Car park operators need a driver to pay at the exit lane from the car seat, without an attendant. We want an outdoor parking payment kiosk, bolted to the lane's island. It reads a QR ticket or takes in a parking card, shows the fee, accepts cash, returns change and a receipt, and signals the barrier. The driver can cancel or call an operator.

Cards are 85.6 × 54 × 0.76 mm. Notes are 72 mm wide and up to 150 mm long, 100 baht at most. Coins are 20, 24 and 26 mm across. Receipt paper is 80 mm wide. Fees rise in steps of 10 baht. The site gives 230 V mains, network, barrier and road-loop cables from below, and M12 anchors. The barrier needs a volt-free contact for 24 V, 1 A.

Attendants refill and empty the kiosk while cars pass. The key to the cabinet must not open the coins or the notes.

We need 150 a year. The maker is a general sheet-metal firm that cuts, punches, folds, welds, machines and paints. It can call on foundries, moulders, extruders, rubber and plastics converters, electronics assemblers and payment-device suppliers.

| Need | Target or limit |
|---|---|
| Height overall | at most 1,500 mm |
| Width along the lane, overall | at most 550 mm |
| Depth across the island, overall, shut | at most 700 mm |
| Ticket, card, cash and receipt openings | 700 to 1,250 mm above the island |
| Projection ahead of the control face | at most 200 mm |
| Rain slanting 15° from vertical | falls on no payment opening |
| Enclosure | IP54 |
| Outside air, sun or shade | 0 to 45 °C; inside at most 50 °C |
| Hand push on the front | 300 N, no lasting dent |
| Service access | leaves both hands free, safe in gusts of 18 m/s |
| Payments with the largest change, per refill | at least 40 |
| Mains power | at most 200 W |
| Mass, without cash and paper | at most 90 kg |

# The design

## What the lane asks

The driver reaches sideways from a seat, so everything fed by hand belongs in one band of height. The largest change is 90 baht, when a 100 baht note meets a fee that ends in 10. That is nine 10 baht coins. The structural cases are a 300 N shove on a thin front and an open door in the wind. Cash, rain and heat decide most of the layout.

## Working face to the lane, door to the island

| Choice | Taken | Alternative, and why it loses |
|---|---|---|
| Access | hinged rear door | A hinged front sweeps its 470 mm width into the lane. A loose rear panel of 0.6 m² catches about 140 N at 18 m/s while someone carries it. |
| Shell | welded body, bolted front | A welded-in front must be fitted out through the 407 mm wide door opening. A bolted one is fitted on the bench. |
| Change | one hopper | A second is 114 mm wide; only 66 mm is free between the first and the card bin. |
| Rain cover | 150 mm hood | A 110 mm hood shelters the coin return only to 12° from vertical. |
| Control face | one sheet on foam tape | Screws would hold acrylic that has to grow in the sun. |

The body is 470 mm wide and 1,300 mm high, with a 50 mm roof. Its door opening is 407 × 1,223 mm, and the units come out through it for service.

## Letting cash fall

Scanner, card slot and coin inlet share one column, 140 mm right of centre. Cards leave the reader at the back and drop into a bin on the upper shelf. Accepted coins fall ahead of that shelf, down a 20 × 40 mm tube, into a locked box on the lower shelf. The tube's 17 × 37 mm bore passes a 26 mm coin.

Printer and hopper stand behind the tray and deliver through its back. A baffle 31.5 mm from the hopper's nose stops the thrown coins. They slide down a 23° slope to a floor 16 mm below the sill, and a front slope leads the fingers out. A sponge grips both noses, because spray that passed them would fall toward the power supply.

The coin box and the note cassette have locks of their own. The vault round the coin box is riveted down, since screws would be open to anyone with the door key. The lock's cam turns up through a slot of 81 × 11.5 mm in the vault's top. Single coins could be fished out there, so a cap is welded over it.

## Rain from above

The hood's front edge is 150 mm ahead of the steel front and 1,270 mm up. For rain from straight ahead, the worst opening is the coin return: it stands 20 mm forward, and its lower edge is at 831 mm. The shelter angle is atan(130 / 439) = 16.5°. Rain from the sides can slant in under the hood's tapering cheeks. On the right, the coin return is sheltered to 15.3°. The tray's left end is only 43.5 mm from the left cheek, and a cheek like the right one would shelter it to 8.5°. So the left cheek comes down to 960 mm at the back, 163 mm lower than the right. The worst slant meets its edge 57 mm away on the level and 194 mm above the tray's lower edge: atan(57 / 194) = 16.4°. That costs the driver some elbow room, but the cheek ends 56 mm above the tray's opening. A plate at the hood's back laps the seam between roof and front.

The side vents open into boxes whose floors fall to the lowest slots. Their filter mats stand 32 mm behind the slots.

## A black sheet in the sun

The fascia is 3 mm acrylic, 400 × 628 mm. Acrylic grows about 58 × 10⁻⁶ per kelvin more than steel. At the near edge of the call button, 278 mm from the middle, 55 K closes the gap by 278 × 58 × 10⁻⁶ × 55 = 0.89 mm. The gap there is 1.2 mm, and 2 mm foam tape takes the shear.

## A shove and a gust

Four flat bars, 25 × 3 mm on edge, cross the front between the units. With 300 N at the middle of a 466 mm bar, the moment is 35 N·m and the section modulus 313 mm³, so the stress is 112 MPa. DX51D has no guaranteed yield; I take 250 MPa. Two hat ribs stiffen the plain panel below.

At 18 m/s the open door takes 0.5 × 1.2 × 18² × 1.2 × 0.60 = 140 N, acting 240 mm from the hinge. The stay works on an 86 mm lever at 120°, so it carries about 390 N. Its brackets are 130 mm long to spread that into 1.5 mm sheet, and the door's is also welded to the door's stiffener.

The outer skin is about 2.8 m². Sheet of 2 mm would add 2.8 × 0.5 × 7.85 = 11 kg and use up nearly all of the mass margin, so the skin stays at 1.5 mm. The base, which takes the anchors, is 3 mm.

For the anchors I take a shove of 1,000 N at the top, or 1,350 N·m. A storm gust of 40 m/s gives 0.5 × 1.2 × 40² × 1.3 × 0.63 = 790 N at half height, or 530 N·m, so the shove rules. Two anchors hold it on a 290 mm lever, with 2,330 N each. The side wall is 27 mm from the washer's edge, so the sheet there takes 63 N·m. A 70 mm strip of the bare base has a section modulus of 105 mm³ and would see 600 MPa. If it tore, the kiosk could fall on someone. So a doubler of 90 × 70 × 3 mm is welded along all its edges round each hole. The two sheets act as one of 6 mm, with 420 mm³ and 150 MPa. The last 7 mm of bare sheet before the wall see about as much.

## Heat and power

All 12 V and USB units at once draw 143 W; a 180 W supply covers them. At 90% efficiency that is 159 W from the mains.

A fan draws air in low on the right, and it leaves high on both sides. Inlet slots total 60 × 4 × 29 mm = 70 cm²; outlets total 95 cm². I estimate 20 L/s through the mats, which carries 22 W/K, and another 14 W/K through the skin. The rise is 159 / 36 = 4.4 K in shade.

## Pieces and how they are made

At 150 a year no mould or die is worth its tooling, so the shapes are flat blanks, straight bends and cut tube.

| Pieces | Material | Process, and what it asks |
|---|---|---|
| Body, door, roof, hood, front | galvanised steel DX51D, 1.5 mm (base, anchor doublers, pry guard, cross bars and stay brackets 3 mm, door stiffener 2 mm) | laser, press brake, weld, powder coat; one inside radius equal to the thickness, corner gaps, masked threads |
| Roof and hood shoulders | same | rolled to a 25 mm outside radius |
| Inner brackets, slides, mounting plate, card bin, covers | galvanised steel, 1.5 to 3 mm | laser and brake; roomy holes across bends |
| Tray | stainless 304, 1.5 mm | laser, brake, weld, powder coat; lands for the welds |
| Coin vault, its cap, box, tube | stainless 304 | laser, brake or saw, weld; left bare |
| Fascia, windows, sign | acrylic | laser; rounded inside corners |
| Mats, seals, tapes | foam | cut flat from sheet |
| Control board | FR4 | assembled board, coated |

## Bought parts

Payment units, screen, computer, printer, hopper and fan are bought, as are hinges, locks, stay, rail parts and the door gasket. The gasket is 12 mm sponge squeezed by 4 mm, or 33%. Three ramped quarter-turn locks pull the door on to it, and a 3 mm guard covers the gap on the lock side.

## Order of assembly

1. Press in studs and nuts; weld body, roof, hood, front and tray; coat them.
2. Fit the front on the bench: fascia, buttons, screen, reader, note validator, tray.
3. Rivet the vault to the lower shelf.
4. Screw on the front from inside, then roof and hood.
5. Through the door opening, fit gland box, mats, fan, power plate, coin acceptor, printer, hopper and computer.
6. Hang the door, fit its stay, wire and test.
7. Anchor on site, then draw in the cables.

## Check against the brief

| Target | Verdict |
|---|---|
| Height | met: 1,350 mm |
| Width | met: 485 mm over hinges and guard |
| Depth | met: 609 mm over sign and handles |
| Openings | met: 823 to 1,115 mm |
| Projection | met: 147 mm |
| Slanting rain | met: at the coin return 16.5° from straight ahead and 15.3° from the front right; at the tray's left end 16.4° from the front left |
| IP54 | to be tested; the tray has no flap and the units' slots are open, so both need shutters if water or dust gets through |
| Inside at most 50 °C | shade: about 49 °C, to be tested; full sun at 45 °C: missed, so such sites need a canopy |
| 300 N push | to be tested; 112 MPa at a bar, but sheet between bars and the screen's glass are unproven |
| Service access | hands free: met, as the stay latches the door at 120°; gust: to be tested, with about 165 MPa estimated in the skin |
| Change | met: 500 / 9 = 55.6, so 55 payments |
| Mains power | met: 159 W by sum, with nothing plugged into the service socket |
| Mass | to be tested; about 79 kg estimated |
| Separate keys | coin box and cassette: met, as the coin box's lock is ordered with a key of its own; change in the hopper: missed, as it lies open to the cabinet key and one thumb screw frees the hopper whole, so it needs a lid, a lock of its own that holds both lid and hopper to the shelf, as a hex key from below parts the hopper from its slide, and whoever refills it a second key. The note unit hangs on nuts, so a spanner frees it whole, still locked: its four nuts must become security nuts, whose key the attendant doesn't hold |
| Card, note, coin and paper sizes | met: paths of 55, 74, 28 and 82 mm |
| Barrier contact | not shown: the board's relay isn't in the model yet; it needs a volt-free contact rated for 24 V, 1 A, then a test |
| Site cables | missed: four come up, and the three glands take one sheath each; barrier and road loop need a gland each |

There are two more weak spots, and neither is settled. Change comes in one denomination, so odd coins from a cancelled or overpaid payment can't be returned, only credited to the ticket. The buyer has to say whether that will do; if not, the cabinet must find room for a second hopper. The sides reach the ground without a plinth, which leaves their lower edges in the wet, so a plinth has to lift them clear.

Still open, and not yet in the model that follows:

- Release waits for the hopper's lid and lock, the note unit's security nuts, the relay, the fourth gland and the plinth. It has to be worked out where the lock finds room, and how the lid opens for refilling while the hopper stays held.
- For the buyer: will you put up the canopy at sunny sites? Release for those waits for the answer.
- For the buyer: will credit on the ticket do for odd coins? Release waits for the answer, as a no calls for a second hopper.

design.py (build123d, millimetres) builds the pieces and their assembly, and ends with product, the parts list, where each made piece names the folder of its shop programs. Its other words: bodies: what moves as one, the first standing still; joins: how the copies of a body hold; joints: a tree, each at 0 in the pose drawn; flexible: thin and springy; stops: copies that meet at the end of a range; loops: pins that close a linkage; followers: pushed along until they touch; cables: drawn only; order: each copy with the way it comes from, and how far; show: about six seconds of the product at work; stands: false if it is held, hung or bolted down; mounted: what a wall, door or bench holds; set: formed after fitting; tube: a soft hose that may be pinched shut; prop: only held or worked on; in_place: wound, tied or threaded where it sits; carries: the load of its use; yearly: how many are made in a year; spec: the ratings, loads, sizes and flows of such a product; turn: leaves its place by turning. Part 1 of 3:

FILE: design.py
"""Parking payment kiosk: a welded steel cabinet with a bolted front, a rain hood and a locked rear door."""
from build123d import *


# Cabinet. y = 0 is the front face. Sheet is bent at an inside radius of its thickness, but for the rolled shoulders.
T, THICK_T, BASE_T = 1.5, 2, 3
BEND = 2 * T  # from an outer face to the start of its bend
CORNER_GAP, RELIEF = 0.2, 2
WIDTH, HEIGHT, REAR = 470, 1300, 395
HALF = WIDTH / 2
INNER = HALF - T
FRONT, FRONT_LIFT = 60, 8  # the front pan's depth and its height above the floor
LIP_X, SILL, HEADER = 205, 42, 30  # the lip round the door opening
FLANGE_X = LIP_X + T
RETURN, END_SCREW_X, END_SCREW = HALF - FLANGE_X, (-75, 75), 17  # the front is flanged and screwed on all four sides
END_RETURN_L = 290  # top and bottom; it leaves the punch room for the long bends
SIDE_SCREWS = [(x, z) for x in (-220, 220) for z in (95, 420, 740, 1090, 1250)]
FRONT_SCREWS = SIDE_SCREWS + [(x, z) for z in (FRONT_LIFT + END_SCREW, HEIGHT - END_SCREW) for x in END_SCREW_X]
ANCHOR, ANCHORS = 14, [(x, y) for x in (-180, 180) for y in (105, 350)]  # for M12 with 50 mm plate washers
DOUBLER = (90, 70)  # welded to the base round each anchor hole
WEEP, WEEPS = 8, [(x, 372) for x in (-100, 100)]  # drain the base
GLAND_BOX, GLAND_AT, GLAND_PITCH, GLAND_HOLE = (80, 160, 40), (-110, 225), 45, 20.5  # M20
SITE_CABLE, LIGHT_CABLE = 8, 4  # one round sheath in each gland
VENT_Y, VENT_SLOT, VENT_PITCH = 223, (4, 29), 10
OUTLET_SILL, INLET_SILL = 1103.5, 235  # air leaves high on both sides, and comes in low on the right
LEFT_FIELD, RIGHT_FIELD = (11, 2, 104), (15, 4, 35)  # slots in a row, rows, row pitch
CLEAR, WIDE_CLEAR, CLINCH_HOLE, STUD_HOLE = 5, 7, 5.4, 4  # all M4; wide holes and slots take up what bends and welds scatter
RIB = (60, 16)  # hat section that stiffens door and front
DOOR_RIB_L, FRONT_RIB_L, FRONT_RIBS = 1150, 410, (220, 440)
CROSS_RIB, CROSS_RIBS = (25, 3), (645, 775, 939.5, 1146.5)  # flat bars on edge, between the units behind the fascia
RIM = 20  # width of a welded or bolted flange

# Roof and hood
ROOF_H, ROOF_L, ROOF_FLANGE, SHOULDER = 50, 400, 32, 25
TOP = HEIGHT + ROOF_H
ROOF_SCREWS = [(x, y) for x in (-217, 217) for y in (110, 345)]
HOOD_L, HOOD_NOSE, HOOD_KNEE, HOOD_FOOT, HOOD_STRIP = 150, 1255, 1123, 630, 15
LEFT_KNEE = 960  # the left cheek comes lower, to keep rain from the front left off the tray
BROW, BROW_LIP = 80, 35
HOOD_LAP = 72  # the hood's back plate laps the seam between roof and front
STRIP_SCREWS = [(x, z) for x in (-223, 223) for z in (650, 824, 932, 1105, 1150)]
LAP_SCREWS = [(x, 1288) for x in (-223, -75, 75, 223)]  # behind the brow
HOOD_SCREWS = sorted(STRIP_SCREWS + LAP_SCREWS)
SIGN, SIGN_Z, SIGN_T = (390, 47, 8), 1313, 1
LIGHT_AT, LIGHT_L, LIGHT_GLAND = (0, -100, TOP - T), 340, (-190, 1279)

# Rear door
LOCK_D, LOCK_FLATS, LOCK_PLAY = 22, 20, 0.5  # quarter-turn locks with a T-handle; the play leaves room for the coat
GRIP, CAM, CAM_W, CAM_T, CAM_RAMP = 25.2, 45, 22, 4, 4.5  # face to cam, axis to tip, width, thickness, rise of its lead-in
DOOR_Y, DOOR_GAP, DOOR_LOW, DOOR_HIGH = REAR - T + GRIP, 2, 18, 1297
DOOR_H, DOOR_Z = DOOR_HIGH - DOOR_LOW, (DOOR_HIGH + DOOR_LOW) / 2
GASKET_W, GASKET_T, SQUEEZE = 16, 12, 4
LIP_Y = DOOR_Y - T - GASKET_T + SQUEEZE
LOCK_X, LOCK_PITCH, PRY_GUARD = 175, 480, (54, 3)  # the guard covers the door's gap on the lock side
DOOR_SWING, STAY_SWING, STAY_TRAVEL = 120, 17, 204  # a telescopic stay, from the cash shelf to the door, latches fully open
STAY_SPARE = 6  # stroke that is left with the door shut
STAY_BRACKET, STAY_REACH, STAY_T, STAY_BUSH_H = (130, 35), 25, 3, 9
STAY_X = (165, -RIB[0] / 2 - THICK_T - RIM - STAY_BRACKET[0] / 2)  # the door's bracket butts on the stiffener
HINGE_L, HINGE_LEAF, KNUCKLE, HINGE_PIN, HINGE_PITCH = 55, 23, 12, 5, 568
HINGE_AXIS = (-HALF - KNUCKLE / 2, REAR + DOOR_GAP / 2)
HINGE_Z = [DOOR_Z + k * HINGE_PITCH for k in (-1, 0, 1)]
HINGE_HOLE_Y, HINGE_HOLE_Z = 12.5, (-15, 15)  # screwed from inside

# Fascia: places are (x, z), sizes (wide, high)
FASCIA, FASCIA_Z, FASCIA_T, PLAY = (400, 628, 20), 951, 3, 1
TAPE_T, SIGN_TAPE_T = 2, 1  # foam tape lets the acrylic grow in the sun
FACE = T + TAPE_T + FASCIA_T  # the fascia's face, from the back of the front panel
WINDOW_T = FACE - T
GROWTH, TAPE_LIP = 1.2, 0.4  # room for the fascia round windows and buttons; the tape's bite on each bezel
SCREEN_AT, SCREEN = (-70, 1060), (217, 136)
CAMERA_AT, CAMERA_D = (-109, 1213), 69
SENSOR_AT, SENSOR = (-35, 1195), (42, 51)
SPEAKER_AT, GRILLE_D, GRILLE_HOLE, GRILLE_PITCH = (78, 1211), 60, 3, 5.5
HELP_AT, CANCEL_AT, BUTTON_D, BUTTON_HOLE = (127, 1211), (-87, 957), 22, 19.4
MIC_AT, MIC_HOLE = (157, 1211), 4
COLUMN = 140  # scanner, card slot and coin inlet stand in line
SCANNER_AT, SCANNER = (COLUMN, 1082), (60, 66)
READER_AT, READER = (COLUMN, 1017), (66, 17)
COIN_AT, COIN = (COLUMN, 880), (62, 110)
NOTE_AT, NOTE = (30, 848), (114, 50)
TRAY_AT, TRAY = (-130, 865), (120, 78)
LEDGE = 4  # steel behind each bonded window


def grid(across, along=0, at=(0, 0)):
    """The corners of a hole pattern; two holes if one pitch is 0."""
    return sorted({(at[0] + a * across / 2, at[1] + b * along / 2) for a in (-1, 1) for b in (-1, 1)})


def shifted(at, points):
    return [(at[0] + x, at[1] + y) for x, y in points]


# Behind the fascia
SCREEN_CASE, SCREEN_DEPTH, VESA_75 = (245, 165), 32, grid(75, 75)
SCREEN_GASKET_T, SCREEN_GAP, SCREEN_BRACKET_T, SCREEN_SPAN = 6, 4, 3, 182
SCREEN_STUDS, CAMERA_STUDS, SENSOR_STUDS, SPEAKER_STUDS = grid(170, 217), grid(0, 88), grid(0, 72), grid(53, 53)
SCANNER_STUDS, COIN_STUDS, NOTE_STUDS = grid(84), grid(82, 90), grid(108, 76)
NOTE_BAY, NOTE_BAY_Z, NOTE_BAY_FLOOR = (80, 160), -145, -40  # for notes of 72 x 150
BOLT_AT, BOLT_Z, BOLT_REACH = (20, -45), 60, 23.5  # the cassette's key lock
READER_STUDS, READER_DROP, READER_L, READER_HOLES = grid(104), 22, 170, grid(50, 100, (0, 100))
CRADLE_W, CRADLE_EAR = 80, 32
TRAY_STUDS, TRAY_FRAME, TRAY_W = grid(90, 132, (0, -7)), (158, 152), 146
TRAY_FLOOR, TRAY_CEILING, TRAY_BACK = -55, 45, 130
BAFFLE, BAFFLE_Y = (46, 45), 92  # stops the change that the hopper throws
DRAIN_Y, DRAIN_D, SPIGOT_L, HOSE_D = 41, 12, 25, 16
COIN_EXIT_Y, COIN_EXIT_Z = 115, COIN_AT[1] - 50
FRONT_STUDS = [*shifted(SCREEN_AT, SCREEN_STUDS), *shifted(CAMERA_AT, CAMERA_STUDS), *shifted(SENSOR_AT, SENSOR_STUDS),
               *shifted(SPEAKER_AT, SPEAKER_STUDS), *shifted(SCANNER_AT, SCANNER_STUDS), *shifted(READER_AT, READER_STUDS),
               *shifted(COIN_AT, COIN_STUDS), *shifted(NOTE_AT, NOTE_STUDS), *shifted(TRAY_AT, TRAY_STUDS)]

# Shelves and what stands on them, places as (x, y)
# The upper shelf lies below the coin acceptor and above the note cassette, so that both come straight out.
UPPER_Z, UPPER_Y, CASH_Z, CASH_Y, SHELF_REAR, SHELF_H = 818, 160, 505, 65, 385, 30
AIR_SLOT, AIR_AT, AIR_PITCH = (8, 90), (-120, 135), 16  # lead cool air up to the computer
OUTLET_Z = 72  # printer and hopper deliver this high above their slides, through the tray's back
OUTLET_PLAY, OUTLET_REACH = (2.5, 4), 5  # round their noses, and into the tray
OUTLET_SEAL, OUTLET_BITE = (TRAY_W - 2 * PLAY, 42, 6), 2  # a sponge on the tray's back shuts that play
SLIDE_Y, SLIDE, SLIDE_HOLES, SLIDE_GUIDE, SLIDE_TRAVEL = 225, (100, 120), grid(80, 80), 9, 20
PRINTER_AT, PRINTER_NOSE = (-150, SLIDE_Y), (88, 12)
HOPPER_AT, HOPPER_NOSE, HOPPER_NOSE_X = (-38, SLIDE_Y), (32, 14), -41
SLIDE_SCREWS = shifted(PRINTER_AT, SLIDE_HOLES) + shifted(HOPPER_AT, SLIDE_HOLES)
ROLL_Y, ROLL_Z = 120, 60
BIN_AT, BIN, BIN_STUDS = (COLUMN, 238), (110, 140, 95), grid(0, 90)
COMPUTER_AT, VESA_100 = (-110, 270), grid(100, 100)
COIN_BOX, VAULT_Y, VAULT_PLAY, VAULT_FLARE = (110, 240, 95), 72, 1.5, (7, 12)
VAULT_H = COIN_BOX[2] + VAULT_PLAY + T
BOX_LOCK_Z, BOX_BAR_D, BOX_BAR_AT = VAULT_H + 8 - CAM, 12, (-15, 80)  # the bar lies over the heap's centre of mass
CAM_SLOT, CAM_SLOT_Y = (1.8 * CAM, CAM_T + CAM_RAMP + 2 * VAULT_PLAY), COIN_BOX[1] - GRIP - (CAM_T + CAM_RAMP) / 2
CAM_CAP_H = 14  # the cam's tip stands 8 above the vault
CHUTE, VAULT_RIVETS = (20, 40), grid(138, 180, (0, COIN_BOX[1] / 2))
RIVET_D, RIVET_HEAD, RIVET_MANDREL = 4.8, 10.1, 2.95  # no key undoes the vault
FLANGE_HOLE = 17  # below the upper shelf's top
SWITCH_X, SWITCH_HOLE, SWITCH_TRAVEL = 22, 12.5, 6
SWITCH_SPARE = 4  # overtravel that is left with the door shut, so that the plunger is never the door's stop
STAY_Z = CASH_Z - SHELF_H - 10
STAY_ENDS = [Vector(x, y - T - STAY_REACH, STAY_Z) for x, y in zip(STAY_X, (SHELF_REAR, DOOR_Y))]
STAY_L = (STAY_ENDS[1] - STAY_ENDS[0]).length

# On the side walls, places as (toward the wall's right hand, up)
COVER, COVER_FALL, COVER_RIM = (170, 135, 52), 9, 18  # its floor falls to the lowest slots, so that rain runs out
FILTER, FILTER_T, FILTER_SQUEEZE, FILTER_NOTCH = (200, 132), 20, 1, 4
FAN_BORE, FAN_STUDS, FAN_T, GUARD_T = 115.6, grid(105, 105), 38, 1.6
PLATE_AT, PLATE, PLATE_H, PLATE_STUDS = (225, 280), (280, 330), 20, grid(220, 354)
RAILS = {"DIN rail": ((-10, -55), 210), "Signal rail": ((-75, 110), 120)}  # place, length
RAIL_SCREWS = [point for at, length in RAILS.values() for point in grid(length - RIM, at=at)]
RAIL_UNITS = {  # rail, place along it; width, height, depth, poles
    "Power supply": ("DIN rail", -65, 60, 130, 125, 3), "Earth terminal": ("DIN rail", -4, 36, 60, 50, 4),
    "Service socket": ("DIN rail", 40, 45, 80, 70, 3), "Breaker": ("DIN rail", 82, 36, 85, 70, 2),
    "Terminal block": ("Signal rail", -13, 72, 60, 55, 12), "Loop detector": ("Signal rail", 37, 23, 85, 80, 4)}
END_STOPS, NOSE_W, NOSE_H = grid(108), 45, 15  # the nose is that of DIN 43880
WIRE_Z = 30  # their wire holes, above the plate
MAINS_AT, MAINS_COVER, MAINS_SCREWS = (0, RAILS["DIN rail"][0][1]), (236, 190, 57.5), grid(258, 140)
GROMMET_HOLE, GROMMET_D, GROMMETS = 16, 21, {"mains": (103, -1), "12 V": (-75, 1), "earth": (-14, 1)}  # in the cover's bottom or top
BOARD_AT, BOARD, BOARD_T, BOARD_HOLES, STANDOFF = (60, 110), (120, 80), 1.6, grid(110, 70), 10
BOARD_TERMINALS = {"12 V": (-38, -34), "barrier": (10, -34), "light": (36, -34),
                   "help": (-38, 34), "cancel": (-22, 34), "door": (-6, 34), "loop": (10, 34)}  # two poles each
TERMINAL_PITCH, BOARD_USB = 5.08, (BOARD[0] / 2, 8)
DOOR_EARTH, FRONT_EARTH, BODY_EARTH = (-150, -500), (COLUMN, 700), (0, 150)  # the body's is under the cash shelf, where it stays dry
LOOM_X, LOOM_Y, LOOM_D, LOOM_CLIPS = 194, 53, 20, (150, 370, 710, 880, 1170)


# ---------------------------------------------------------------- Sheet metal features

def section(*points, t=T, radii=None):
    """The section of a bent sheet. The points trace one face, and the metal lies to their left."""
    points = [Vector(p) for p in points]
    left = [Vector(0, 0, 1).cross(b - a).normalized() for a, b in zip(points, points[1:])]
    other = [p + (a + b) * t / (1 + a.dot(b)) for p, a, b in zip(points, left[:1] + left, left + left[-1:])]
    with BuildSketch() as sheet:
        Polygon(*points, *other[::-1], align=None)
        for k, radius in enumerate(radii or [t] * (len(points) - 2), 1):
            corners = (other[k], points[k]) if left[k - 1].cross(left[k]).Z > 0 else (points[k], other[k])
            for corner, r in zip(corners, (radius, radius + t)):
                fillet(sheet.vertices().sort_by_distance(corner)[0], r)
    return sheet.sketch


def channel(width, height, t=T):
    return section((-width / 2, height), (-width / 2, 0), (width / 2, 0), (width / 2, height), t=t)


def hat(width, height, rim=RIM, t=T):
    """Inside width and height; the rims lie on y = 0."""
    x = width / 2
    return section((-x - t - rim, 0), (-x, 0), (-x, height), (x, height), (x, 0), (x + t + rim, 0), t=t)


def pan(width, length, height):
    """Four walls folded up from a floor on z = 0; they meet at their inner corners."""
    with BuildPart() as part:
        for plane, across, along in ((Plane.XZ, width, length), (Plane.YZ, length, width)):
            with BuildSketch(plane):
                add(channel(across, height))
            extrude(amount=along / 2 - BEND, both=True)
            with BuildSketch(plane):
                with Locations((0, (height + BEND) / 2)), GridLocations(across - T, 0, 2, 1):
                    Rectangle(T, height - BEND)
            extrude(amount=along / 2 - T - CORNER_GAP, both=True)
    return part.part


def rimmed_cover(width, length, height):
    """A pan that stands upside down on z = 0, on two rims."""
    with BuildPart() as part:
        add(pan(width, length, height))
        pocket(2 * T, length, height - BEND, height, grid(width))
        with BuildSketch(Plane.XZ):
            add(section((width / 2, height - RIM), (width / 2, height - T), (width / 2 + RIM, height - T)))
            mirror(about=Plane.YZ)
        extrude(amount=length / 2 - T - CORNER_GAP, both=True)
    return Location((0, 0, height), (180, 0, 0)) * part.part


def block(width, length, low, high, at=((0, 0),), mode=Mode.ADD):
    with Locations(*[(x, y, (low + high) / 2) for x, y in at]):
        Box(width, length, high - low, mode=mode)


def rod(d, low, high, at=((0, 0),), mode=Mode.ADD):
    with Locations(*[(x, y, (low + high) / 2) for x, y in at]):
        Cylinder(d / 2, high - low, mode=mode)


def pocket(width, length, low, high, at=((0, 0),)):
    block(width, length, low, high, at, Mode.SUBTRACT)


def bore(d, low, high, at=((0, 0),)):
    rod(d, low, high, at, Mode.SUBTRACT)


def holes(plane, d, at, depth=BEND):
    """Round holes through the wall that lies on a plane."""
    with Locations(plane), Locations(*at):
        Cylinder(d / 2, 2 * depth, mode=Mode.SUBTRACT)


def slots(plane, at):
    """Screw slots through the wall that lies on a plane, long across the cabinet."""
    with Locations(plane), Locations(*at):
        Box(WIDE_CLEAR - CLEAR, CLEAR, 2 * BEND, mode=Mode.SUBTRACT)
    holes(plane, CLEAR, [end for point in at for end in grid(WIDE_CLEAR - CLEAR, at=point)])


def lock_hole():
    with BuildSketch() as hole:
        Circle((LOCK_D + LOCK_PLAY) / 2)
        Rectangle(2 * LOCK_D, LOCK_FLATS + LOCK_PLAY, mode=Mode.INTERSECT)
    return hole.sketch


def arch(height, inset=0):
    """The outline of roof and hood, hanging from y = 0."""
    with BuildSketch() as outline:
        Rectangle(WIDTH - 2 * inset, height, align=(Align.CENTER, Align.MAX))
        fillet(outline.vertices().group_by(Axis.Y)[-1], SHOULDER - inset)
    return outline.sketch


# ---------------------------------------------------------------- Body

def side_wall(field, *sills):
    """As it stands on the right. Origin on the floor, at the outer face."""
    columns, rows, row_pitch = field
    with BuildPart() as side:
        with BuildSketch():
            add(section((FLANGE_X - HALF, FRONT), (0, FRONT), (0, REAR), (LIP_X - HALF, REAR), (LIP_X - HALF, LIP_Y)))
        extrude(amount=HEIGHT)
        for low, high in ((0, SILL + BASE_T), (HEIGHT - HEADER - T, HEIGHT)):  # the lips of base and ceiling pass here
            pocket(2 * BEND, 2 * RIM + BEND, low, high, [(FLANGE_X - HALF - BEND, REAR)])
        slots(Plane.XZ.offset(-FRONT), [(x - HALF, z) for x, z in SIDE_SCREWS if x > 0])
        with BuildSketch(Plane.YZ):  # vents
            with Locations(*[(VENT_Y, sill) for sill in sills]), GridLocations(VENT_PITCH, row_pitch, columns, rows, align=(Align.CENTER, Align.MIN)):
                Rectangle(*VENT_SLOT, align=(Align.CENTER, Align.MIN))
        extrude(amount=-T, mode=Mode.SUBTRACT)
    return side.part


def make_right_side():
    return side_wall(RIGHT_FIELD, OUTLET_SILL, INLET_SILL)


def make_left_side():
    with BuildPart() as side:
        add(side_wall(LEFT_FIELD, OUTLET_SILL).mirror(Plane.YZ))
        holes(Plane.YZ, CLEAR, [(HINGE_AXIS[1] - HINGE_HOLE_Y, z + dz) for z in HINGE_Z for dz in HINGE_HOLE_Z])
    return side.part


def make_pry_guard():
    with BuildPart() as guard:
        block(PRY_GUARD[0], DOOR_H, 0, PRY_GUARD[1])
        fillet(guard.edges().filter_by(Axis.Z), BEND)
    return guard.part


def end_pan(t, height, screw_z):
    """Closes the body at either end. Its rear wall carries the door lip on."""
    with BuildPart() as part:
        with BuildSketch(Plane.YZ):
            add(section((FRONT, height), (FRONT, 0), (REAR, 0), (REAR, height), (LIP_Y, height), t=t))
        extrude(amount=FLANGE_X, both=True)
        with BuildSketch(Plane.XZ.offset(-(FRONT + REAR) / 2)):
            add(channel(2 * INNER, height, t))
        extrude(amount=(REAR - FRONT) / 2 - 2 * t, both=True)
        slots(Plane.XZ.offset(-FRONT - t / 2), [(x, screw_z) for x in END_SCREW_X])
    return part.part


def make_base():
    with BuildPart() as base:
        add(end_pan(BASE_T, SILL, FRONT_LIFT + END_SCREW))
        bore(ANCHOR, 0, BASE_T, ANCHORS)
        bore(WEEP, 0, BASE_T, WEEPS)
        bore(STUD_HOLE, 0, BASE_T, shifted(GLAND_AT, GLAND_STUDS))
        with BuildSketch():  # the site's conduits come up here
            with Locations(GLAND_AT):
                RectangleRounded(GLAND_BOX[0] - RIM, GLAND_BOX[1] - RIM, 10)
        extrude(amount=BASE_T, mode=Mode.SUBTRACT)
    return base.part


def make_anchor_doubler():
    """Spreads an anchor's pull toward the base's walls."""
    with BuildPart() as doubler:
        block(*DOUBLER, 0, BASE_T)
        fillet(doubler.edges().filter_by(Axis.Z), BEND)
        bore(ANCHOR, 0, BASE_T)
    return doubler.part


def make_ceiling():
    with BuildPart() as ceiling:
        add(end_pan(T, HEADER, END_SCREW))
        slots(Plane.XY, ROOF_SCREWS)
    return ceiling.part


GLANDS = [(0, k * GLAND_PITCH) for k in (-1, 0, 1)]  # network, barrier and road loop, mains
GLAND_STUDS = grid(GLAND_BOX[0] + 22, GLAND_BOX[1] - 2 * RIM)

def make_gland_box():
    """It comes off from inside, so that cables are drawn in after the kiosk is anchored."""
    with BuildPart() as box:
        add(rimmed_cover(*GLAND_BOX))
        bore(GLAND_HOLE, 0, GLAND_BOX[2], GLANDS)
        bore(WIDE_CLEAR, 0, T, GLAND_STUDS)
    return box.part


def shelf(front):
    """Its top lies on z = 0."""
    return Location((0, (front + SHELF_REAR) / 2, 0), (180, 0, 0)) * pan(2 * INNER, SHELF_REAR - front, SHELF_H)


def make_upper_shelf():
    with BuildPart() as part:
        add(shelf(UPPER_Y))
        with BuildSketch():  # the screw heads under the slides run in these
            with Locations(*shifted((0, SLIDE_TRAVEL / 2), SLIDE_SCREWS)):
                SlotCenterToCenter(SLIDE_TRAVEL + 2 * BEND, SLIDE_GUIDE, rotation=90)
        extrude(amount=-T, mode=Mode.SUBTRACT)
        bore(STUD_HOLE, -T, 0, shifted(BIN_AT, BIN_STUDS))
        holes(Plane.XZ.offset(-SHELF_REAR), CLINCH_HOLE, [(x, -FLANGE_HOLE) for x, _ in (PRINTER_AT, HOPPER_AT)])
        holes(Plane.XZ.offset(-SHELF_REAR), SWITCH_HOLE, [(SWITCH_X, -FLANGE_HOLE)])
    return part.part


def make_slide():
    """Carries printer or hopper. With one thumb screw out, it draws back from the tray and lifts off."""
    rear = SHELF_REAR - SLIDE_Y
    with BuildPart() as slide:
        with BuildSketch(Plane.YZ):
            add(section((-SLIDE[1] / 2, 0), (rear, 0), (rear, -SHELF_H), t=THICK_T))
        extrude(amount=SLIDE[0] / 2, both=True)
        bore(CLEAR, 0, THICK_T, SLIDE_HOLES)
        slots(Plane.XZ.offset(-rear), [(0, -FLANGE_HOLE)])
    return slide.part

def make_cash_shelf():
    with BuildPart() as part:
        add(shelf(CASH_Y))
        bore(CLEAR, -T, 0, shifted(COMPUTER_AT, VESA_100))
        slots(Plane.XY, shifted((COLUMN, VAULT_Y), VAULT_RIVETS))
        bore(STUD_HOLE, -T, 0, [BODY_EARTH])
        with BuildSketch():
            with Locations(AIR_AT), GridLocations(AIR_PITCH, 0, 11, 1):
                RectangleRounded(*AIR_SLOT, BEND)
        extrude(amount=-T, mode=Mode.SUBTRACT)
    return part.part


def make_coin_vault():
    """The coin box slides in until it meets the tab, whose inner face lies on y = 0."""
    width, length, _ = COIN_BOX
    with BuildPart() as vault:
        with BuildSketch(Plane.XZ.offset(-T)):
            add(hat(width + 2 * VAULT_PLAY, VAULT_H - T))
        extrude(amount=BEND - length)
        with BuildSketch(Plane.YZ):
            add(section((RIM, VAULT_H), (-T, VAULT_H), (-T, VAULT_H - RIM)))
        extrude(amount=width / 2 - BEND, both=True)
        with BuildSketch(Plane.XY.offset(VAULT_H / 2)):  # the flared mouth
            side, mouth = width / 2 + VAULT_PLAY, length + 2 * BEND
            add(section((side + VAULT_FLARE[0], mouth + VAULT_FLARE[1]), (side, mouth), (side, length - RIM)))
            mirror(about=Plane.YZ)
        extrude(amount=VAULT_H / 2 - 3 * BEND, both=True)
        pocket(CHUTE[0] - 2 * T, CHUTE[1] - 2 * T, 0, VAULT_H, [(0, COIN_EXIT_Y - VAULT_Y)])
        pocket(*CAM_SLOT, 0, VAULT_H, [(0, CAM_SLOT_Y)])  # for the lock's cam
        bore(CLEAR, 0, T, VAULT_RIVETS)
    return vault.part


def make_cam_cap():
    """Welded upside down over the vault's cam slot, so that no coin can be fished out."""
    return pan(*[size + 2 * (T + LEDGE) for size in CAM_SLOT], CAM_CAP_H)


def make_coin_chute():
    with BuildPart() as chute:
        with BuildSketch():
            RectangleRounded(*CHUTE, BEND)
            offset(amount=-T, mode=Mode.SUBTRACT)
        extrude(amount=COIN_EXIT_Z - BEND - CASH_Z - VAULT_H)
    return chute.part


def make_coin_box():
    """It is drawn by its lock's T-handle, and carried by the bar."""
    with BuildPart() as box:
        add(pan(*COIN_BOX))
        holes(Plane.YZ, BOX_BAR_D + CORNER_GAP, [BOX_BAR_AT], COIN_BOX[0])
        with BuildSketch(Plane.XZ.offset(-COIN_BOX[1] / 2)):
            with Locations((0, BOX_LOCK_Z)):
                add(lock_hole(), rotation=90)
        extrude(amount=T, mode=Mode.SUBTRACT)
    return box.part


def make_box_bar():
    with BuildPart() as bar:
        rod(BOX_BAR_D, 0, COIN_BOX[0])
        bore(BOX_BAR_D - 2, 0, COIN_BOX[0])
    return bar.part


def make_card_bin():
    """It stands over two studs, and lifts off."""
    with BuildPart() as part:
        add(pan(*BIN))
        bore(WIDE_CLEAR, 0, T, BIN_STUDS)
    return part.part


# A vent cover and its two ends make a welded box behind the slots. The mat stands at its back, clear of the slots.
COVER_LOW = -COVER[1] / 2 - COVER_FALL
COVER_ROOM = [(COVER_LOW, 0), (-COVER[1] / 2, COVER[2]), (COVER[1] / 2, COVER[2]), (COVER[1] / 2, 0)]


def make_vent_cover():
    with BuildPart() as cover:
        with BuildSketch(Plane.YZ):
            add(section((COVER_LOW - COVER_RIM, 0), *COVER_ROOM, (COVER[1] / 2 + COVER_RIM, 0)))
        extrude(amount=COVER[0] / 2, both=True)
        bore(FAN_BORE, 0, COVER[2] + T)
        bore(STUD_HOLE, 0, COVER[2] + T, FAN_STUDS)
    return cover.part


def make_vent_end():
    with BuildPart() as plate:
        with BuildSketch():
            Polygon(*COVER_ROOM[::-1], align=None)
            offset(amount=T + LEDGE, kind=Kind.INTERSECTION)  # a land for the welds
            split(bisect_by=Plane.ZX)
            with Locations((0, COVER[2])):  # the mat slides through here, toward the door
                Rectangle(FILTER[1] - 2 * FILTER_NOTCH, FILTER_T - FILTER_SQUEEZE, align=(Align.CENTER, Align.MAX), mode=Mode.SUBTRACT)
        extrude(amount=T)
    return plate.part


def make_filter_mat():
    with BuildPart() as mat:
        with BuildSketch():
            RectangleRounded(*FILTER, 2)
            with Locations(*grid(COVER[0] + T, FILTER[1])):  # the cover's ends drop into these
                Rectangle(2 * T, 2 * FILTER_NOTCH, mode=Mode.SUBTRACT)
        extrude(amount=FILTER_T)
    return mat.part


def make_mounting_plate():
    with BuildPart() as plate:
        with BuildSketch(Plane.YZ):
            add(hat(PLATE[1], PLATE_H - THICK_T, t=THICK_T))
        extrude(amount=PLATE[0] / 2, both=True)
        bore(WIDE_CLEAR, 0, THICK_T, PLATE_STUDS)
        bore(CLINCH_HOLE, 0, PLATE_H, RAIL_SCREWS + shifted(MAINS_AT, MAINS_SCREWS))
        bore(4.2, 0, PLATE_H, shifted(BOARD_AT, BOARD_HOLES))  # M3 clinch standoffs
    return plate.part


def make_mains_cover():
    """Shuts in all 230 V terminals and single cores; only the supply's body and the noses of socket and breaker stand through."""
    _, length, height = MAINS_COVER
    rail = RAILS["DIN rail"][0][0]
    (_, supply, *supply_size, _, _), socket, breaker = (RAIL_UNITS[name] for name in ("Power supply", "Service socket", "Breaker"))
    left, right = socket[1] - socket[2] / 2, breaker[1] + breaker[2] / 2
    with BuildPart() as cover:
        add(rimmed_cover(*MAINS_COVER))
        pocket(*[size + 2 * PLAY for size in supply_size], 0, height, [(rail + supply, 0)])
        pocket(right - left + 2 * PLAY, NOSE_W + 2 * PLAY, 0, height, [(rail + (left + right) / 2, 0)])
        pocket(VENT_SLOT[0], length, GROMMET_D + 2 * BEND, height - 3 * BEND, [(rail + supply + k * VENT_PITCH, 0) for k in range(-2, 3)])
        for u, way in GROMMETS.values():  # open below, so that the cover lifts off the cables
            holes(Plane.XZ.offset(-way * length / 2), GROMMET_HOLE, [(u, GROMMET_D / 2)])
            pocket(GROMMET_HOLE, 2 * BEND, 0, GROMMET_D / 2, [(u, way * length / 2)])
        slots(Plane.XY, MAINS_SCREWS)
    return cover.part


def make_control_board():
    with BuildPart() as board:
        with BuildSketch():
            Rectangle(*BOARD)
        extrude(amount=BOARD_T)
        bore(3.2, 0, BOARD_T, BOARD_HOLES)
    return board.part


# ---------------------------------------------------------------- Roof and hood

def make_roof():
    with BuildPart() as roof:
        with BuildSketch(Plane.XZ.offset(-T)):
            add(section((HALF - ROOF_FLANGE, 0), (HALF, 0), (HALF, ROOF_H), (-HALF, ROOF_H), (-HALF, 0), (ROOF_FLANGE - HALF, 0),
                        radii=[T, SHOULDER - T, SHOULDER - T, T]))
        extrude(amount=2 * T - ROOF_L)
        bore(CLINCH_HOLE, 0, T, ROOF_SCREWS)
    return roof.part


def make_roof_end():
    with BuildPart() as end:
        with BuildSketch():
            add(arch(ROOF_H))
        extrude(amount=T)
    return end.part


def make_hood():
    """Origin on the floor, under the face that is screwed to the front."""
    with BuildPart() as hood:
        with BuildSketch(Plane.XZ):
            add(section((HALF, HOOD_FOOT), (HALF, TOP), (-HALF, TOP), (-HALF, HOOD_FOOT), radii=[SHOULDER - T] * 2))
        extrude(amount=HOOD_L - T)
        with BuildSketch(Plane.YZ):  # the cheeks, with a relief above each flange
            Polygon((0, TOP), (-HOOD_L, TOP), (T - HOOD_L, HOOD_NOSE), (-HOOD_STRIP, LEFT_KNEE), (-HOOD_STRIP, HOOD_FOOT), (-BEND - T, HOOD_FOOT),
                    (-BEND - T, TOP - HOOD_LAP), (0, TOP - HOOD_LAP), align=None)
        extrude(amount=HALF, both=True, mode=Mode.INTERSECT)
        with BuildSketch(Plane.YZ):  # the right cheek ends higher
            Polygon((T - HOOD_L, HOOD_NOSE), (T - HOOD_L, HOOD_FOOT), (-HOOD_STRIP, HOOD_FOOT), (-HOOD_STRIP, HOOD_KNEE), align=None)
        extrude(amount=HALF, mode=Mode.SUBTRACT)
        with BuildSketch(Plane.XY.offset(HOOD_FOOT)):
            add(section((HALF, -HOOD_STRIP), (HALF, 0), (HALF - RIM, 0)))
            mirror(about=Plane.YZ)
        extrude(amount=TOP - HOOD_LAP - RELIEF - HOOD_FOOT)
        slots(Plane.XZ, STRIP_SCREWS)
    return hood.part


def make_hood_back():
    """Welded into the hood's rear edge. Origin on the floor."""
    with BuildPart() as back:
        with BuildSketch():
            with Locations((0, TOP - T)):
                add(arch(HOOD_LAP - T, T))
            with Locations(LIGHT_GLAND):
                Rectangle(RIM, RIM, mode=Mode.SUBTRACT)
        extrude(amount=T)
        slots(Plane.XY, LAP_SCREWS)
    return back.part


def make_hood_front():
    """Origin at the middle of its top front edge."""
    with BuildPart() as brow:
        with BuildSketch(Plane.XZ):
            add(arch(BROW - BEND))
        extrude(amount=-T)
        with BuildSketch(Plane.YZ):
            add(section((0, RIM - BROW), (0, -BROW), (BROW_LIP, -BROW)))
        extrude(amount=INNER - CORNER_GAP, both=True)
    return brow.part


def make_sign():
    with BuildPart() as sign:
        with BuildSketch():
            RectangleRounded(*SIGN)
        extrude(amount=SIGN_T)
    return sign.part


def make_sign_tape():
    with BuildPart() as tape:
        with BuildSketch():
            RectangleRounded(*SIGN)
            offset(amount=-PLAY)
        extrude(amount=SIGN_TAPE_T)
    return tape.part


# ---------------------------------------------------------------- Front

def openings(bezel_gap=PLAY):
    """What is cut alike in front panel, tape and fascia."""
    bezels = [(SCANNER_AT, SCANNER), (READER_AT, READER), (COIN_AT, COIN), (NOTE_AT, NOTE)]
    with BuildSketch() as cuts:
        for at, (width, height), gap in [(SCREEN_AT, SCREEN, PLAY), *[(*bezel, bezel_gap) for bezel in bezels]]:
            with Locations(at):
                RectangleRounded(width + 2 * gap, height + 2 * gap, 1.5)
        with Locations(TRAY_AT):
            RectangleRounded(*TRAY, 6)
        with Locations(MIC_AT):
            Circle(MIC_HOLE / 2)
    return cuts.sketch


def make_front_panel():
    middle, height = (HEIGHT + FRONT_LIFT) / 2, HEIGHT - FRONT_LIFT
    with BuildPart() as front:
        with Locations(Location((0, 0, middle), (-90, 0, 0))):
            add(pan(WIDTH, height, FRONT))
        pocket(2 * T, 2 * BEND, 0, HEIGHT, grid(WIDTH, at=(0, FRONT)))
        with BuildSketch(Plane.XY.offset(middle)):  # return flanges
            add(section((HALF, FRONT - RIM), (HALF, FRONT), (FLANGE_X, FRONT)))
            mirror(about=Plane.YZ)
        extrude(amount=height / 2 - T - CORNER_GAP, both=True)
        pocket(END_RETURN_L + 2 * RELIEF, 2 * (BEND + T), 0, HEIGHT, [(0, FRONT)])
        with BuildSketch(Plane.YZ.shift_origin((0, 0, middle))):
            add(section((FRONT - RETURN, -height / 2), (FRONT, -height / 2), (FRONT, RETURN - height / 2)))
            mirror(about=Plane.XZ)
        extrude(amount=END_RETURN_L / 2, both=True)
        with BuildSketch(Plane.XZ):
            add(openings())
            with Locations(SENSOR_AT):
                SlotOverall(SENSOR[1] - 2 * LEDGE, SENSOR[0] - 2 * LEDGE, rotation=90)
        extrude(amount=-T, mode=Mode.SUBTRACT)
        for d, at in ((CAMERA_D - 2 * LEDGE, [CAMERA_AT]), (GRILLE_D, [SPEAKER_AT]), (BUTTON_HOLE, [HELP_AT, CANCEL_AT]),
                      (STUD_HOLE, [*FRONT_STUDS, FRONT_EARTH]), (CLINCH_HOLE, HOOD_SCREWS), (12.5, [LIGHT_GLAND])):
            holes(Plane.XZ, d, at)
        holes(Plane.XZ.offset(-FRONT), CLINCH_HOLE, FRONT_SCREWS)
        holes(Plane.XY.offset(FRONT_LIFT), HOSE_D, [(TRAY_AT[0], T + DRAIN_Y)])
    return front.part


def make_front_stiffener():
    with BuildPart() as stiffener:
        with BuildSketch(Plane.YZ):
            add(hat(*RIB))
        extrude(amount=FRONT_RIB_L / 2, both=True)
    return stiffener.part


def make_cross_rib():
    """It spans the front pan from wall to wall; its corners clear the bends and the hood's nuts."""
    with BuildPart() as rib:
        with BuildSketch():
            Rectangle(2 * INNER - PLAY, CROSS_RIB[0], align=(Align.CENTER, Align.MIN))
            with Locations(*grid(2 * INNER)):
                RectangleRounded(2 * RIM, 16, BEND, mode=Mode.SUBTRACT)
        extrude(amount=CROSS_RIB[1] / 2, both=True)
    return rib.part


def fascia_outline(bezel_gap):
    """Origin on the floor."""
    with BuildSketch() as outline:
        with Locations((0, FASCIA_Z)):
            RectangleRounded(*FASCIA)
        add(openings(bezel_gap), mode=Mode.SUBTRACT)
        with Locations(CAMERA_AT):
            Circle(CAMERA_D / 2 + GROWTH, mode=Mode.SUBTRACT)
        with Locations(SENSOR_AT):
            SlotOverall(SENSOR[1] + 2 * GROWTH, SENSOR[0] + 2 * GROWTH, rotation=90, mode=Mode.SUBTRACT)
        with Locations(HELP_AT, CANCEL_AT):
            Circle(BUTTON_D / 2 + GROWTH, mode=Mode.SUBTRACT)
    return outline.sketch


def make_fascia():
    with BuildPart() as fascia:
        with BuildSketch():
            add(fascia_outline(PLAY))
            field = [p for p in HexLocations(GRILLE_PITCH / 2, 13, 13).local_locations if p.position.length < (GRILLE_D - GRILLE_HOLE) / 2]
            with Locations(Location(SPEAKER_AT, 90)), Locations(*field):
                Circle(GRILLE_HOLE / 2, mode=Mode.SUBTRACT)
        extrude(amount=FASCIA_T)
    return fascia.part


def make_fascia_tape():
    with BuildPart() as tape:
        with BuildSketch():
            add(fascia_outline(-TAPE_LIP))
        extrude(amount=TAPE_T)
        bore(GRILLE_D, 0, TAPE_T, [SPEAKER_AT])
    return tape.part


def make_camera_window():
    with BuildPart() as window:
        with BuildSketch():
            Circle(CAMERA_D / 2)
        extrude(amount=WINDOW_T)
    return window.part


def make_sensor_window():
    with BuildPart() as window:
        with BuildSketch():
            SlotOverall(SENSOR[1], SENSOR[0], rotation=90)
        extrude(amount=WINDOW_T)
    return window.part


def make_screen_bracket():
    with BuildPart() as bracket:
        with BuildSketch(Plane.YZ):
            add(hat(SCREEN_SPAN, SCREEN_DEPTH + SCREEN_GAP, RIM + BEND, SCREEN_BRACKET_T))
        extrude(amount=100, both=True)
        pocket(130, 2 * RIM + 4 * BEND, 0, 2 * SCREEN_DEPTH, grid(0, SCREEN_SPAN + 2 * BEND))  # clears camera, sensor and button
        bore(CLEAR, 0, 2 * SCREEN_DEPTH, SCREEN_STUDS + VESA_75)
    return bracket.part


def make_screen_gasket():
    with BuildPart() as gasket:
        with BuildSketch():
            RectangleRounded(*SCREEN_CASE, 2)
            RectangleRounded(SCREEN[0] + 2 * LEDGE, SCREEN[1] + 2 * LEDGE, 2, mode=Mode.SUBTRACT)
        extrude(amount=SCREEN_GASKET_T)
    return gasket.part


def make_reader_bracket():
    """A cradle whose ears lie level with the card slot. Origin on the back of the front panel, at the slot."""
    side = CRADLE_W / 2
    with BuildPart() as bracket:
        with BuildSketch(Plane.XZ.offset(-BEND)):
            with Locations((0, -READER_DROP - T)):
                add(channel(CRADLE_W, READER_DROP + T + CRADLE_EAR / 2))
        extrude(amount=BEND - READER_L)
        with BuildSketch():
            add(section((side - T, RIM), (side - T, 0), (side + RIM, 0)))
            mirror(about=Plane.YZ)
        extrude(amount=CRADLE_EAR / 2, both=True)
        holes(Plane.XZ, CLEAR, READER_STUDS)
        holes(Plane.XY.offset(-READER_DROP), CLEAR, READER_HOLES)
    return bracket.part


# The tray's pieces have their origin on the back of the front panel, at the middle of the opening.
# Change slides down from the back to the drained floor, and is swept out up the slope to the sill.
TRAY_SILL = -TRAY[1] / 2
TRAY_PATH = [(T, TRAY_SILL), (9, TRAY_SILL), (28, TRAY_FLOOR), (56, TRAY_FLOOR), (TRAY_BACK, TRAY_FLOOR + 32)]
OUTLETS = [(PRINTER_AT[0] - TRAY_AT[0], PRINTER_NOSE), (HOPPER_AT[0] + HOPPER_NOSE_X - TRAY_AT[0], HOPPER_NOSE)]


def make_tray_frame():
    with BuildPart() as frame:
        with BuildSketch():
            with Locations((0, sum(z for _, z in TRAY_STUDS) / 4)):
                RectangleRounded(*TRAY_FRAME, BEND)
            RectangleRounded(*TRAY, 6, mode=Mode.SUBTRACT)
        extrude(amount=T)
        bore(CLEAR, 0, T, TRAY_STUDS)
    return frame.part

def make_tray_floor():
    with BuildPart() as floor:
        with BuildSketch(Plane.YZ):
            add(section((TRAY_BACK, TRAY_CEILING + T + LEDGE), *TRAY_PATH[::-1]))
        extrude(amount=TRAY_W / 2, both=True)
        holes(Plane.XY.offset(TRAY_FLOOR), DRAIN_D - 2, [(0, DRAIN_Y)])
        with BuildSketch(Plane.XZ.offset(-TRAY_BACK)):
            for x, (width, height) in OUTLETS:
                with Locations((x, UPPER_Z + THICK_T + OUTLET_Z - TRAY_AT[1])):
                    Rectangle(width + 2 * OUTLET_PLAY[0], height + 2 * OUTLET_PLAY[1])
        extrude(amount=-T, mode=Mode.SUBTRACT)
    return floor.part


def make_outlet_seal():
    """It grips the noses of printer and hopper, so that spray stays in the tray. Origin level with them."""
    with BuildPart() as seal:
        with BuildSketch():
            RectangleRounded(*OUTLET_SEAL[:2], 2)
            for x, (width, height) in OUTLETS:
                with Locations((x, 0)):
                    RectangleRounded(width - 2 * OUTLET_BITE, height - 2 * OUTLET_BITE, 1, mode=Mode.SUBTRACT)
        extrude(amount=OUTLET_SEAL[2])
    return seal.part


def make_tray_top():
    with BuildPart() as top:
        block(TRAY_W, TRAY_BACK - T, TRAY_CEILING, TRAY_CEILING + T, [(0, (TRAY_BACK + T) / 2)])
    return top.part


def make_tray_baffle():
    with BuildPart() as baffle:
        with BuildSketch(Plane.YZ):
            add(section((BAFFLE_Y, TRAY_CEILING - BAFFLE[1]), (BAFFLE_Y, TRAY_CEILING), (BAFFLE_Y - RIM, TRAY_CEILING)))
        extrude(amount=BAFFLE[0] / 2, both=True)
    return baffle.part


def make_tray_side():
    with BuildPart() as side:
        with BuildSketch():
            Polygon((T, TRAY_FLOOR), *TRAY_PATH[-2:], (TRAY_BACK, TRAY_CEILING), (T, TRAY_CEILING), align=None)
            offset(amount=LEDGE, kind=Kind.INTERSECTION)  # a land for the welds
            split(bisect_by=Plane.YZ.offset(T))
        extrude(amount=T)
    return side.part


def make_drain_spigot():
    with BuildPart() as spigot:
        rod(DRAIN_D, -SPIGOT_L, 0)
        bore(DRAIN_D - 2, -SPIGOT_L, 0)
    return spigot.part


# ---------------------------------------------------------------- Door

LOCKS = [(LOCK_X, k * LOCK_PITCH) for k in (-1, 0, 1)]

def make_door():
    """Its outer face lies on z = 0."""
    with BuildPart() as door:
        with Locations((-DOOR_GAP / 2, 0)):  # it shuts inside the pry guard
            add(pan(WIDTH - DOOR_GAP, DOOR_H, DOOR_Y - REAR - DOOR_GAP))
        with BuildSketch():
            with Locations(*LOCKS):
                add(lock_hole())
        extrude(amount=T, mode=Mode.SUBTRACT)
        bore(STUD_HOLE, 0, T, [DOOR_EARTH])
        holes(Plane.YZ.offset(-HALF), CLEAR, [(z + dz - DOOR_Z, DOOR_Y - HINGE_AXIS[1] - HINGE_HOLE_Y) for z in HINGE_Z for dz in HINGE_HOLE_Z])
    return door.part


def make_door_stiffener():
    with BuildPart() as stiffener:
        with BuildSketch(Plane.XZ):
            add(hat(*RIB, t=THICK_T))
        extrude(amount=DOOR_RIB_L / 2, both=True)
    return stiffener.part


def make_stay_bracket():
    """Origin under the pivot."""
    with BuildPart() as bracket:
        with BuildSketch(Plane.YZ):
            add(section((-15, 0), (STAY_REACH, 0), (STAY_REACH, STAY_BRACKET[1]), t=STAY_T))
        extrude(amount=STAY_BRACKET[0] / 2, both=True)
        bore(8.7, 0, STAY_T)  # M6 clinch nut
    return bracket.part


# ---------------------------------------------------------------- Bought hardware

def make_screw(d, length, head, head_h):
    with BuildPart() as screw:
        rod(head, 0, head_h)
        fillet(screw.edges().sort_by(Axis.Z)[-1], 0.8 * head_h)
        rod(d, -length, 0)
        with BuildSketch(Plane.XY.offset(head_h)):
            RegularPolygon(0.31 * d, 6, major_radius=False)
        extrude(amount=-0.6 * head_h, mode=Mode.SUBTRACT)
    return screw.part


def make_nut(d, flats, height, flange=0):
    with BuildPart() as nut:
        with BuildSketch():
            RegularPolygon(flats / 2, 6, major_radius=False)
        extrude(amount=height)
        if flange:
            rod(flange, 0, 1)
        bore(d, 0, height)
    return nut.part


def make_turned(*steps, hole=0):
    """A round part from its steps: diameter, from, to."""
    with BuildPart() as part:
        for step in steps:
            rod(*step)
        if hole:
            bore(hole, min(s[1] for s in steps), max(s[2] for s in steps))
    return part.part


def make_rivet_body():
    """A steel blind rivet, as set in two sheets."""
    d, head, mandrel, back = RIVET_D, RIVET_HEAD / 2, RIVET_MANDREL / 2, -2 * T
    with BuildPart() as body:
        with BuildSketch(Plane.XZ):
            with BuildLine():
                Polyline((head, 0.7), (head, 0), (d / 2, 0), (d / 2, back))
                Spline((d / 2, back), (3.5, back - 0.4 * d), (0.54 * d, back - d), tangents=((1, 0), (-0.2, -1)))
                Polyline((0.54 * d, back - d), (mandrel, back - d), (mandrel, 2))
                ThreePointArc((mandrel, 2), (0.64 * head, 1.64), (head, 0.7))
            make_face()
        revolve(axis=Axis.Z)
    return body.part


def make_rivet_mandrel():
    tail = -2 * T - RIVET_D
    with BuildPart() as mandrel:
        rod(RIVET_MANDREL, tail, 0.6)
        rod(0.92 * RIVET_D, tail - 0.4 * RIVET_D, tail)
        fillet(mandrel.edges().group_by(Axis.Z)[0], RIVET_D / 4)
    return mandrel.part


def make_earth_lug():
    with BuildPart() as lug:
        rod(8.5, 0, 1)
        block(4, 10, 0, 1, [(0, 5)])
        with Locations(Location((0, 13, 2), (90, 0, 0))):
            Cylinder(2, 10.5)
        bore(4.3, 0, 1)
    return lug.part


def make_hinge_leaf(side, knuckles):
    """The axis is z; the leaf lies toward side * y, and seats on x = KNUCKLE / 2."""
    pitch = HINGE_L / 5
    with BuildPart() as leaf:
        with BuildSketch(Plane.YZ):
            with Locations((side * (HINGE_LEAF + 1) / 2, 0)):
                RectangleRounded(HINGE_LEAF - 1, HINGE_L, 2)
        extrude(amount=KNUCKLE / 2)
        for k in range(-2, 3):
            if k in knuckles:
                rod(KNUCKLE, (k - 0.5) * pitch, (k + 0.5) * pitch)
            else:
                bore(KNUCKLE + 0.6, (k - 0.5) * pitch, (k + 0.5) * pitch)
        bore(HINGE_PIN + 0.1, -HINGE_L, HINGE_L)
        holes(Plane.YZ.offset(KNUCKLE / 2), 4, [(side * HINGE_HOLE_Y, z) for z in HINGE_HOLE_Z], 5.2)
    return leaf.part


def make_door_gasket():
    width, low, high = 2 * LIP_X - T, SILL + BASE_T / 2, HEIGHT - HEADER - T / 2
    with BuildPart() as gasket:
        at = [(0, (low + high) / 2 - DOOR_Z)]
        block(width + GASKET_W, high - low + GASKET_W, 0, GASKET_T, at)
        pocket(width - GASKET_W, high - low - GASKET_W, 0, GASKET_T, at)
    return gasket.part


def make_lock_barrel():
    with BuildPart() as barrel:
        rod(LOCK_D, -25, 0)
        block(LOCK_D, LOCK_FLATS, -25, 0, mode=Mode.INTERSECT)
        rod(28, 0, 5)
        chamfer(barrel.edges().sort_by(Axis.Z)[-1], 1)
        bore(15.1, -25, 5)
    return barrel.part


def make_lock_plug():
    with BuildPart() as plug:
        block(85, 14, 26, 38)  # the T-handle
        fillet(plug.edges(), 4)
        rod(24, 5, 38)
        rod(15, -GRIP, 5)
        block(8, 8, -GRIP - CAM_T, -GRIP)  # the square that drives the cam
        bore(6, -GRIP - CAM_T, -GRIP + 10)
        pocket(2.3, 7.8, 22, 38)
    return plug.part


def make_lock_cam():
    edge, back = CAM_W / 2, -GRIP - CAM_T
    with BuildPart() as cam:
        block(CAM + edge, CAM_W, back, -GRIP, [((CAM - edge) / 2, 0)])
        with BuildSketch(Plane.YZ.offset(CAM)):  # ramps, right up to the tip, draw the door onto its gasket
            Polygon((edge, -GRIP), (edge, back), (24, back - CAM_RAMP), (24, -GRIP - CAM_RAMP), align=None)
            mirror(about=Plane.YZ)
        extrude(amount=-22)
        rod(2 * CAM, back - CAM_RAMP, -GRIP, mode=Mode.INTERSECT)
        pocket(8, 8, back, -GRIP)
    return cam.part


def make_stay_link(length):
    """A flat bar, from its eye toward +x."""
    with BuildPart() as link:
        rod(20, -7, -3)
        block(length, 20, -7, -3, [(length / 2, 0)])
        bore(10.2, -7, -3)
    return link.part


def make_stay_sleeve():
    with BuildPart() as sleeve:
        add(make_stay_link(RIM))
        block(STAY_L - 30, 24, -9, -1, [(STAY_L / 2, 0)])
        pocket(STAY_L, 20.4, -7.2, -2.8, [(STAY_L / 2 + RIM, 0)])
    return sleeve.part


def make_gland(d, flats, height, cable):
    with BuildPart() as gland:
        rod(flats - 1, 0, height)
        fillet(gland.edges().sort_by(Axis.Z)[-1], d / 4)
        add(make_nut(d, flats, 0.6 * height))
        rod(d, -8, 0)
        bore(cable, -8, height)
    return gland.part


# ---------------------------------------------------------------- Bought units of the front
# z = 0 is the back of the front panel

def flange(width, height, studs, at=(0, 0)):
    block(width, height, -T, 0, [at])
    bore(CLEAR, -T, 0, studs)


def make_screen_case():
    back = -SCREEN_GAP - SCREEN_DEPTH
    with BuildPart() as case:
        block(*SCREEN_CASE, back, -SCREEN_GAP)
        bore(4, back, back + 8, VESA_75)
    return case.part


def make_screen_glass():
    with BuildPart() as glass:
        block(*SCREEN, -SCREEN_GAP, FACE)
    return glass.part


def make_camera():
    with BuildPart() as camera:
        rod(CAMERA_D, -45, 0)
        flange(RIM, 102, CAMERA_STUDS)
        with Locations((0, 0, -8)):
            Cone(22, 29, 16, mode=Mode.SUBTRACT)
        with Locations((0, 0, -20)):
            Sphere(19)
        bore(14, -5, 0)
    return camera.part


def make_presence_sensor():
    with BuildPart() as sensor:
        block(44, 52, -20, 0)
        flange(RIM, 86, SENSOR_STUDS)
    return sensor.part


def make_speaker():
    with BuildPart() as speaker:
        flange(66, 66, SPEAKER_STUDS)
        with Locations((0, 0, -11)):
            Cone(18, 30, 19)
        rod(45, -33, -20)
        with Locations((0, 0, -5)):
            Cone(10, 28, 10, mode=Mode.SUBTRACT)
    return speaker.part


def make_button_body():
    """The fascia's face lies on z = 0; the head reaches through it and seats on the steel."""
    with BuildPart() as body:
        rod(BUTTON_D, -WINDOW_T, 2)
        chamfer(body.edges().sort_by(Axis.Z)[-1], 0.8)
        rod(19, -16, 0)
        rod(17, -30, 0)
        block(0.5, 2.8, -37, -30, grid(9.5))
        bore(14.7, -3.1, 2)
    return body.part


def make_scanner():
    with BuildPart() as scanner:
        block(*SCANNER, -45, FACE)
        flange(98, RIM, SCANNER_STUDS)
        pocket(44, 40, FACE - 2, FACE)
        pocket(5, 15, FACE - 1, FACE, grid(52))
    return scanner.part


def make_light_bar(width, height, depth):
    with BuildPart() as bar:
        with BuildSketch():
            RectangleRounded(width, height, 3)
        extrude(amount=depth)
    return bar.part


CARD, CARD_PATH = (54, 85.6, 0.76), (55, 2)  # ISO 7810 ID-1
MOUTH_TIP, MOUTH_WALL = FACE + 8, 2
ANTENNA, ANTENNA_AT = (56, 1), (0, 3)  # a printed loop in the plastic mouth, just over the card and ahead of all steel


def make_card_reader():
    with BuildPart() as reader:
        block(READER[0] + 4, 2 * READER_DROP, -READER_L, -BEND)
        pocket(*CARD_PATH, -READER_L, 0)
        holes(Plane.XZ.offset(READER_DROP), 4, [(x, -y) for x, y in READER_HOLES], 8)
    return reader.part


def make_card_mouth():
    with BuildPart() as mouth:
        block(*READER, -BEND, MOUTH_TIP)
        fillet(mouth.edges().filter_by(Axis.Z) + mouth.edges().group_by(Axis.Z)[-1], 2.5)
        pocket(*CARD_PATH, -BEND, MOUTH_TIP)
        pocket(*ANTENNA, -BEND, MOUTH_TIP - MOUTH_WALL, [ANTENNA_AT])  # open only at the back
    return mouth.part


def make_reader_antenna():
    """The loop lies at its front; its tail plugs into the reader, whose rollers hold the card under the loop."""
    with BuildPart() as antenna:
        block(*ANTENNA, -BEND, MOUTH_TIP - MOUTH_WALL, [ANTENNA_AT])
    return antenna.part


def make_card():
    with BuildPart() as card:
        with BuildSketch():
            RectangleRounded(*CARD[:2], 3.2)
        extrude(amount=CARD[2])
    return card.part
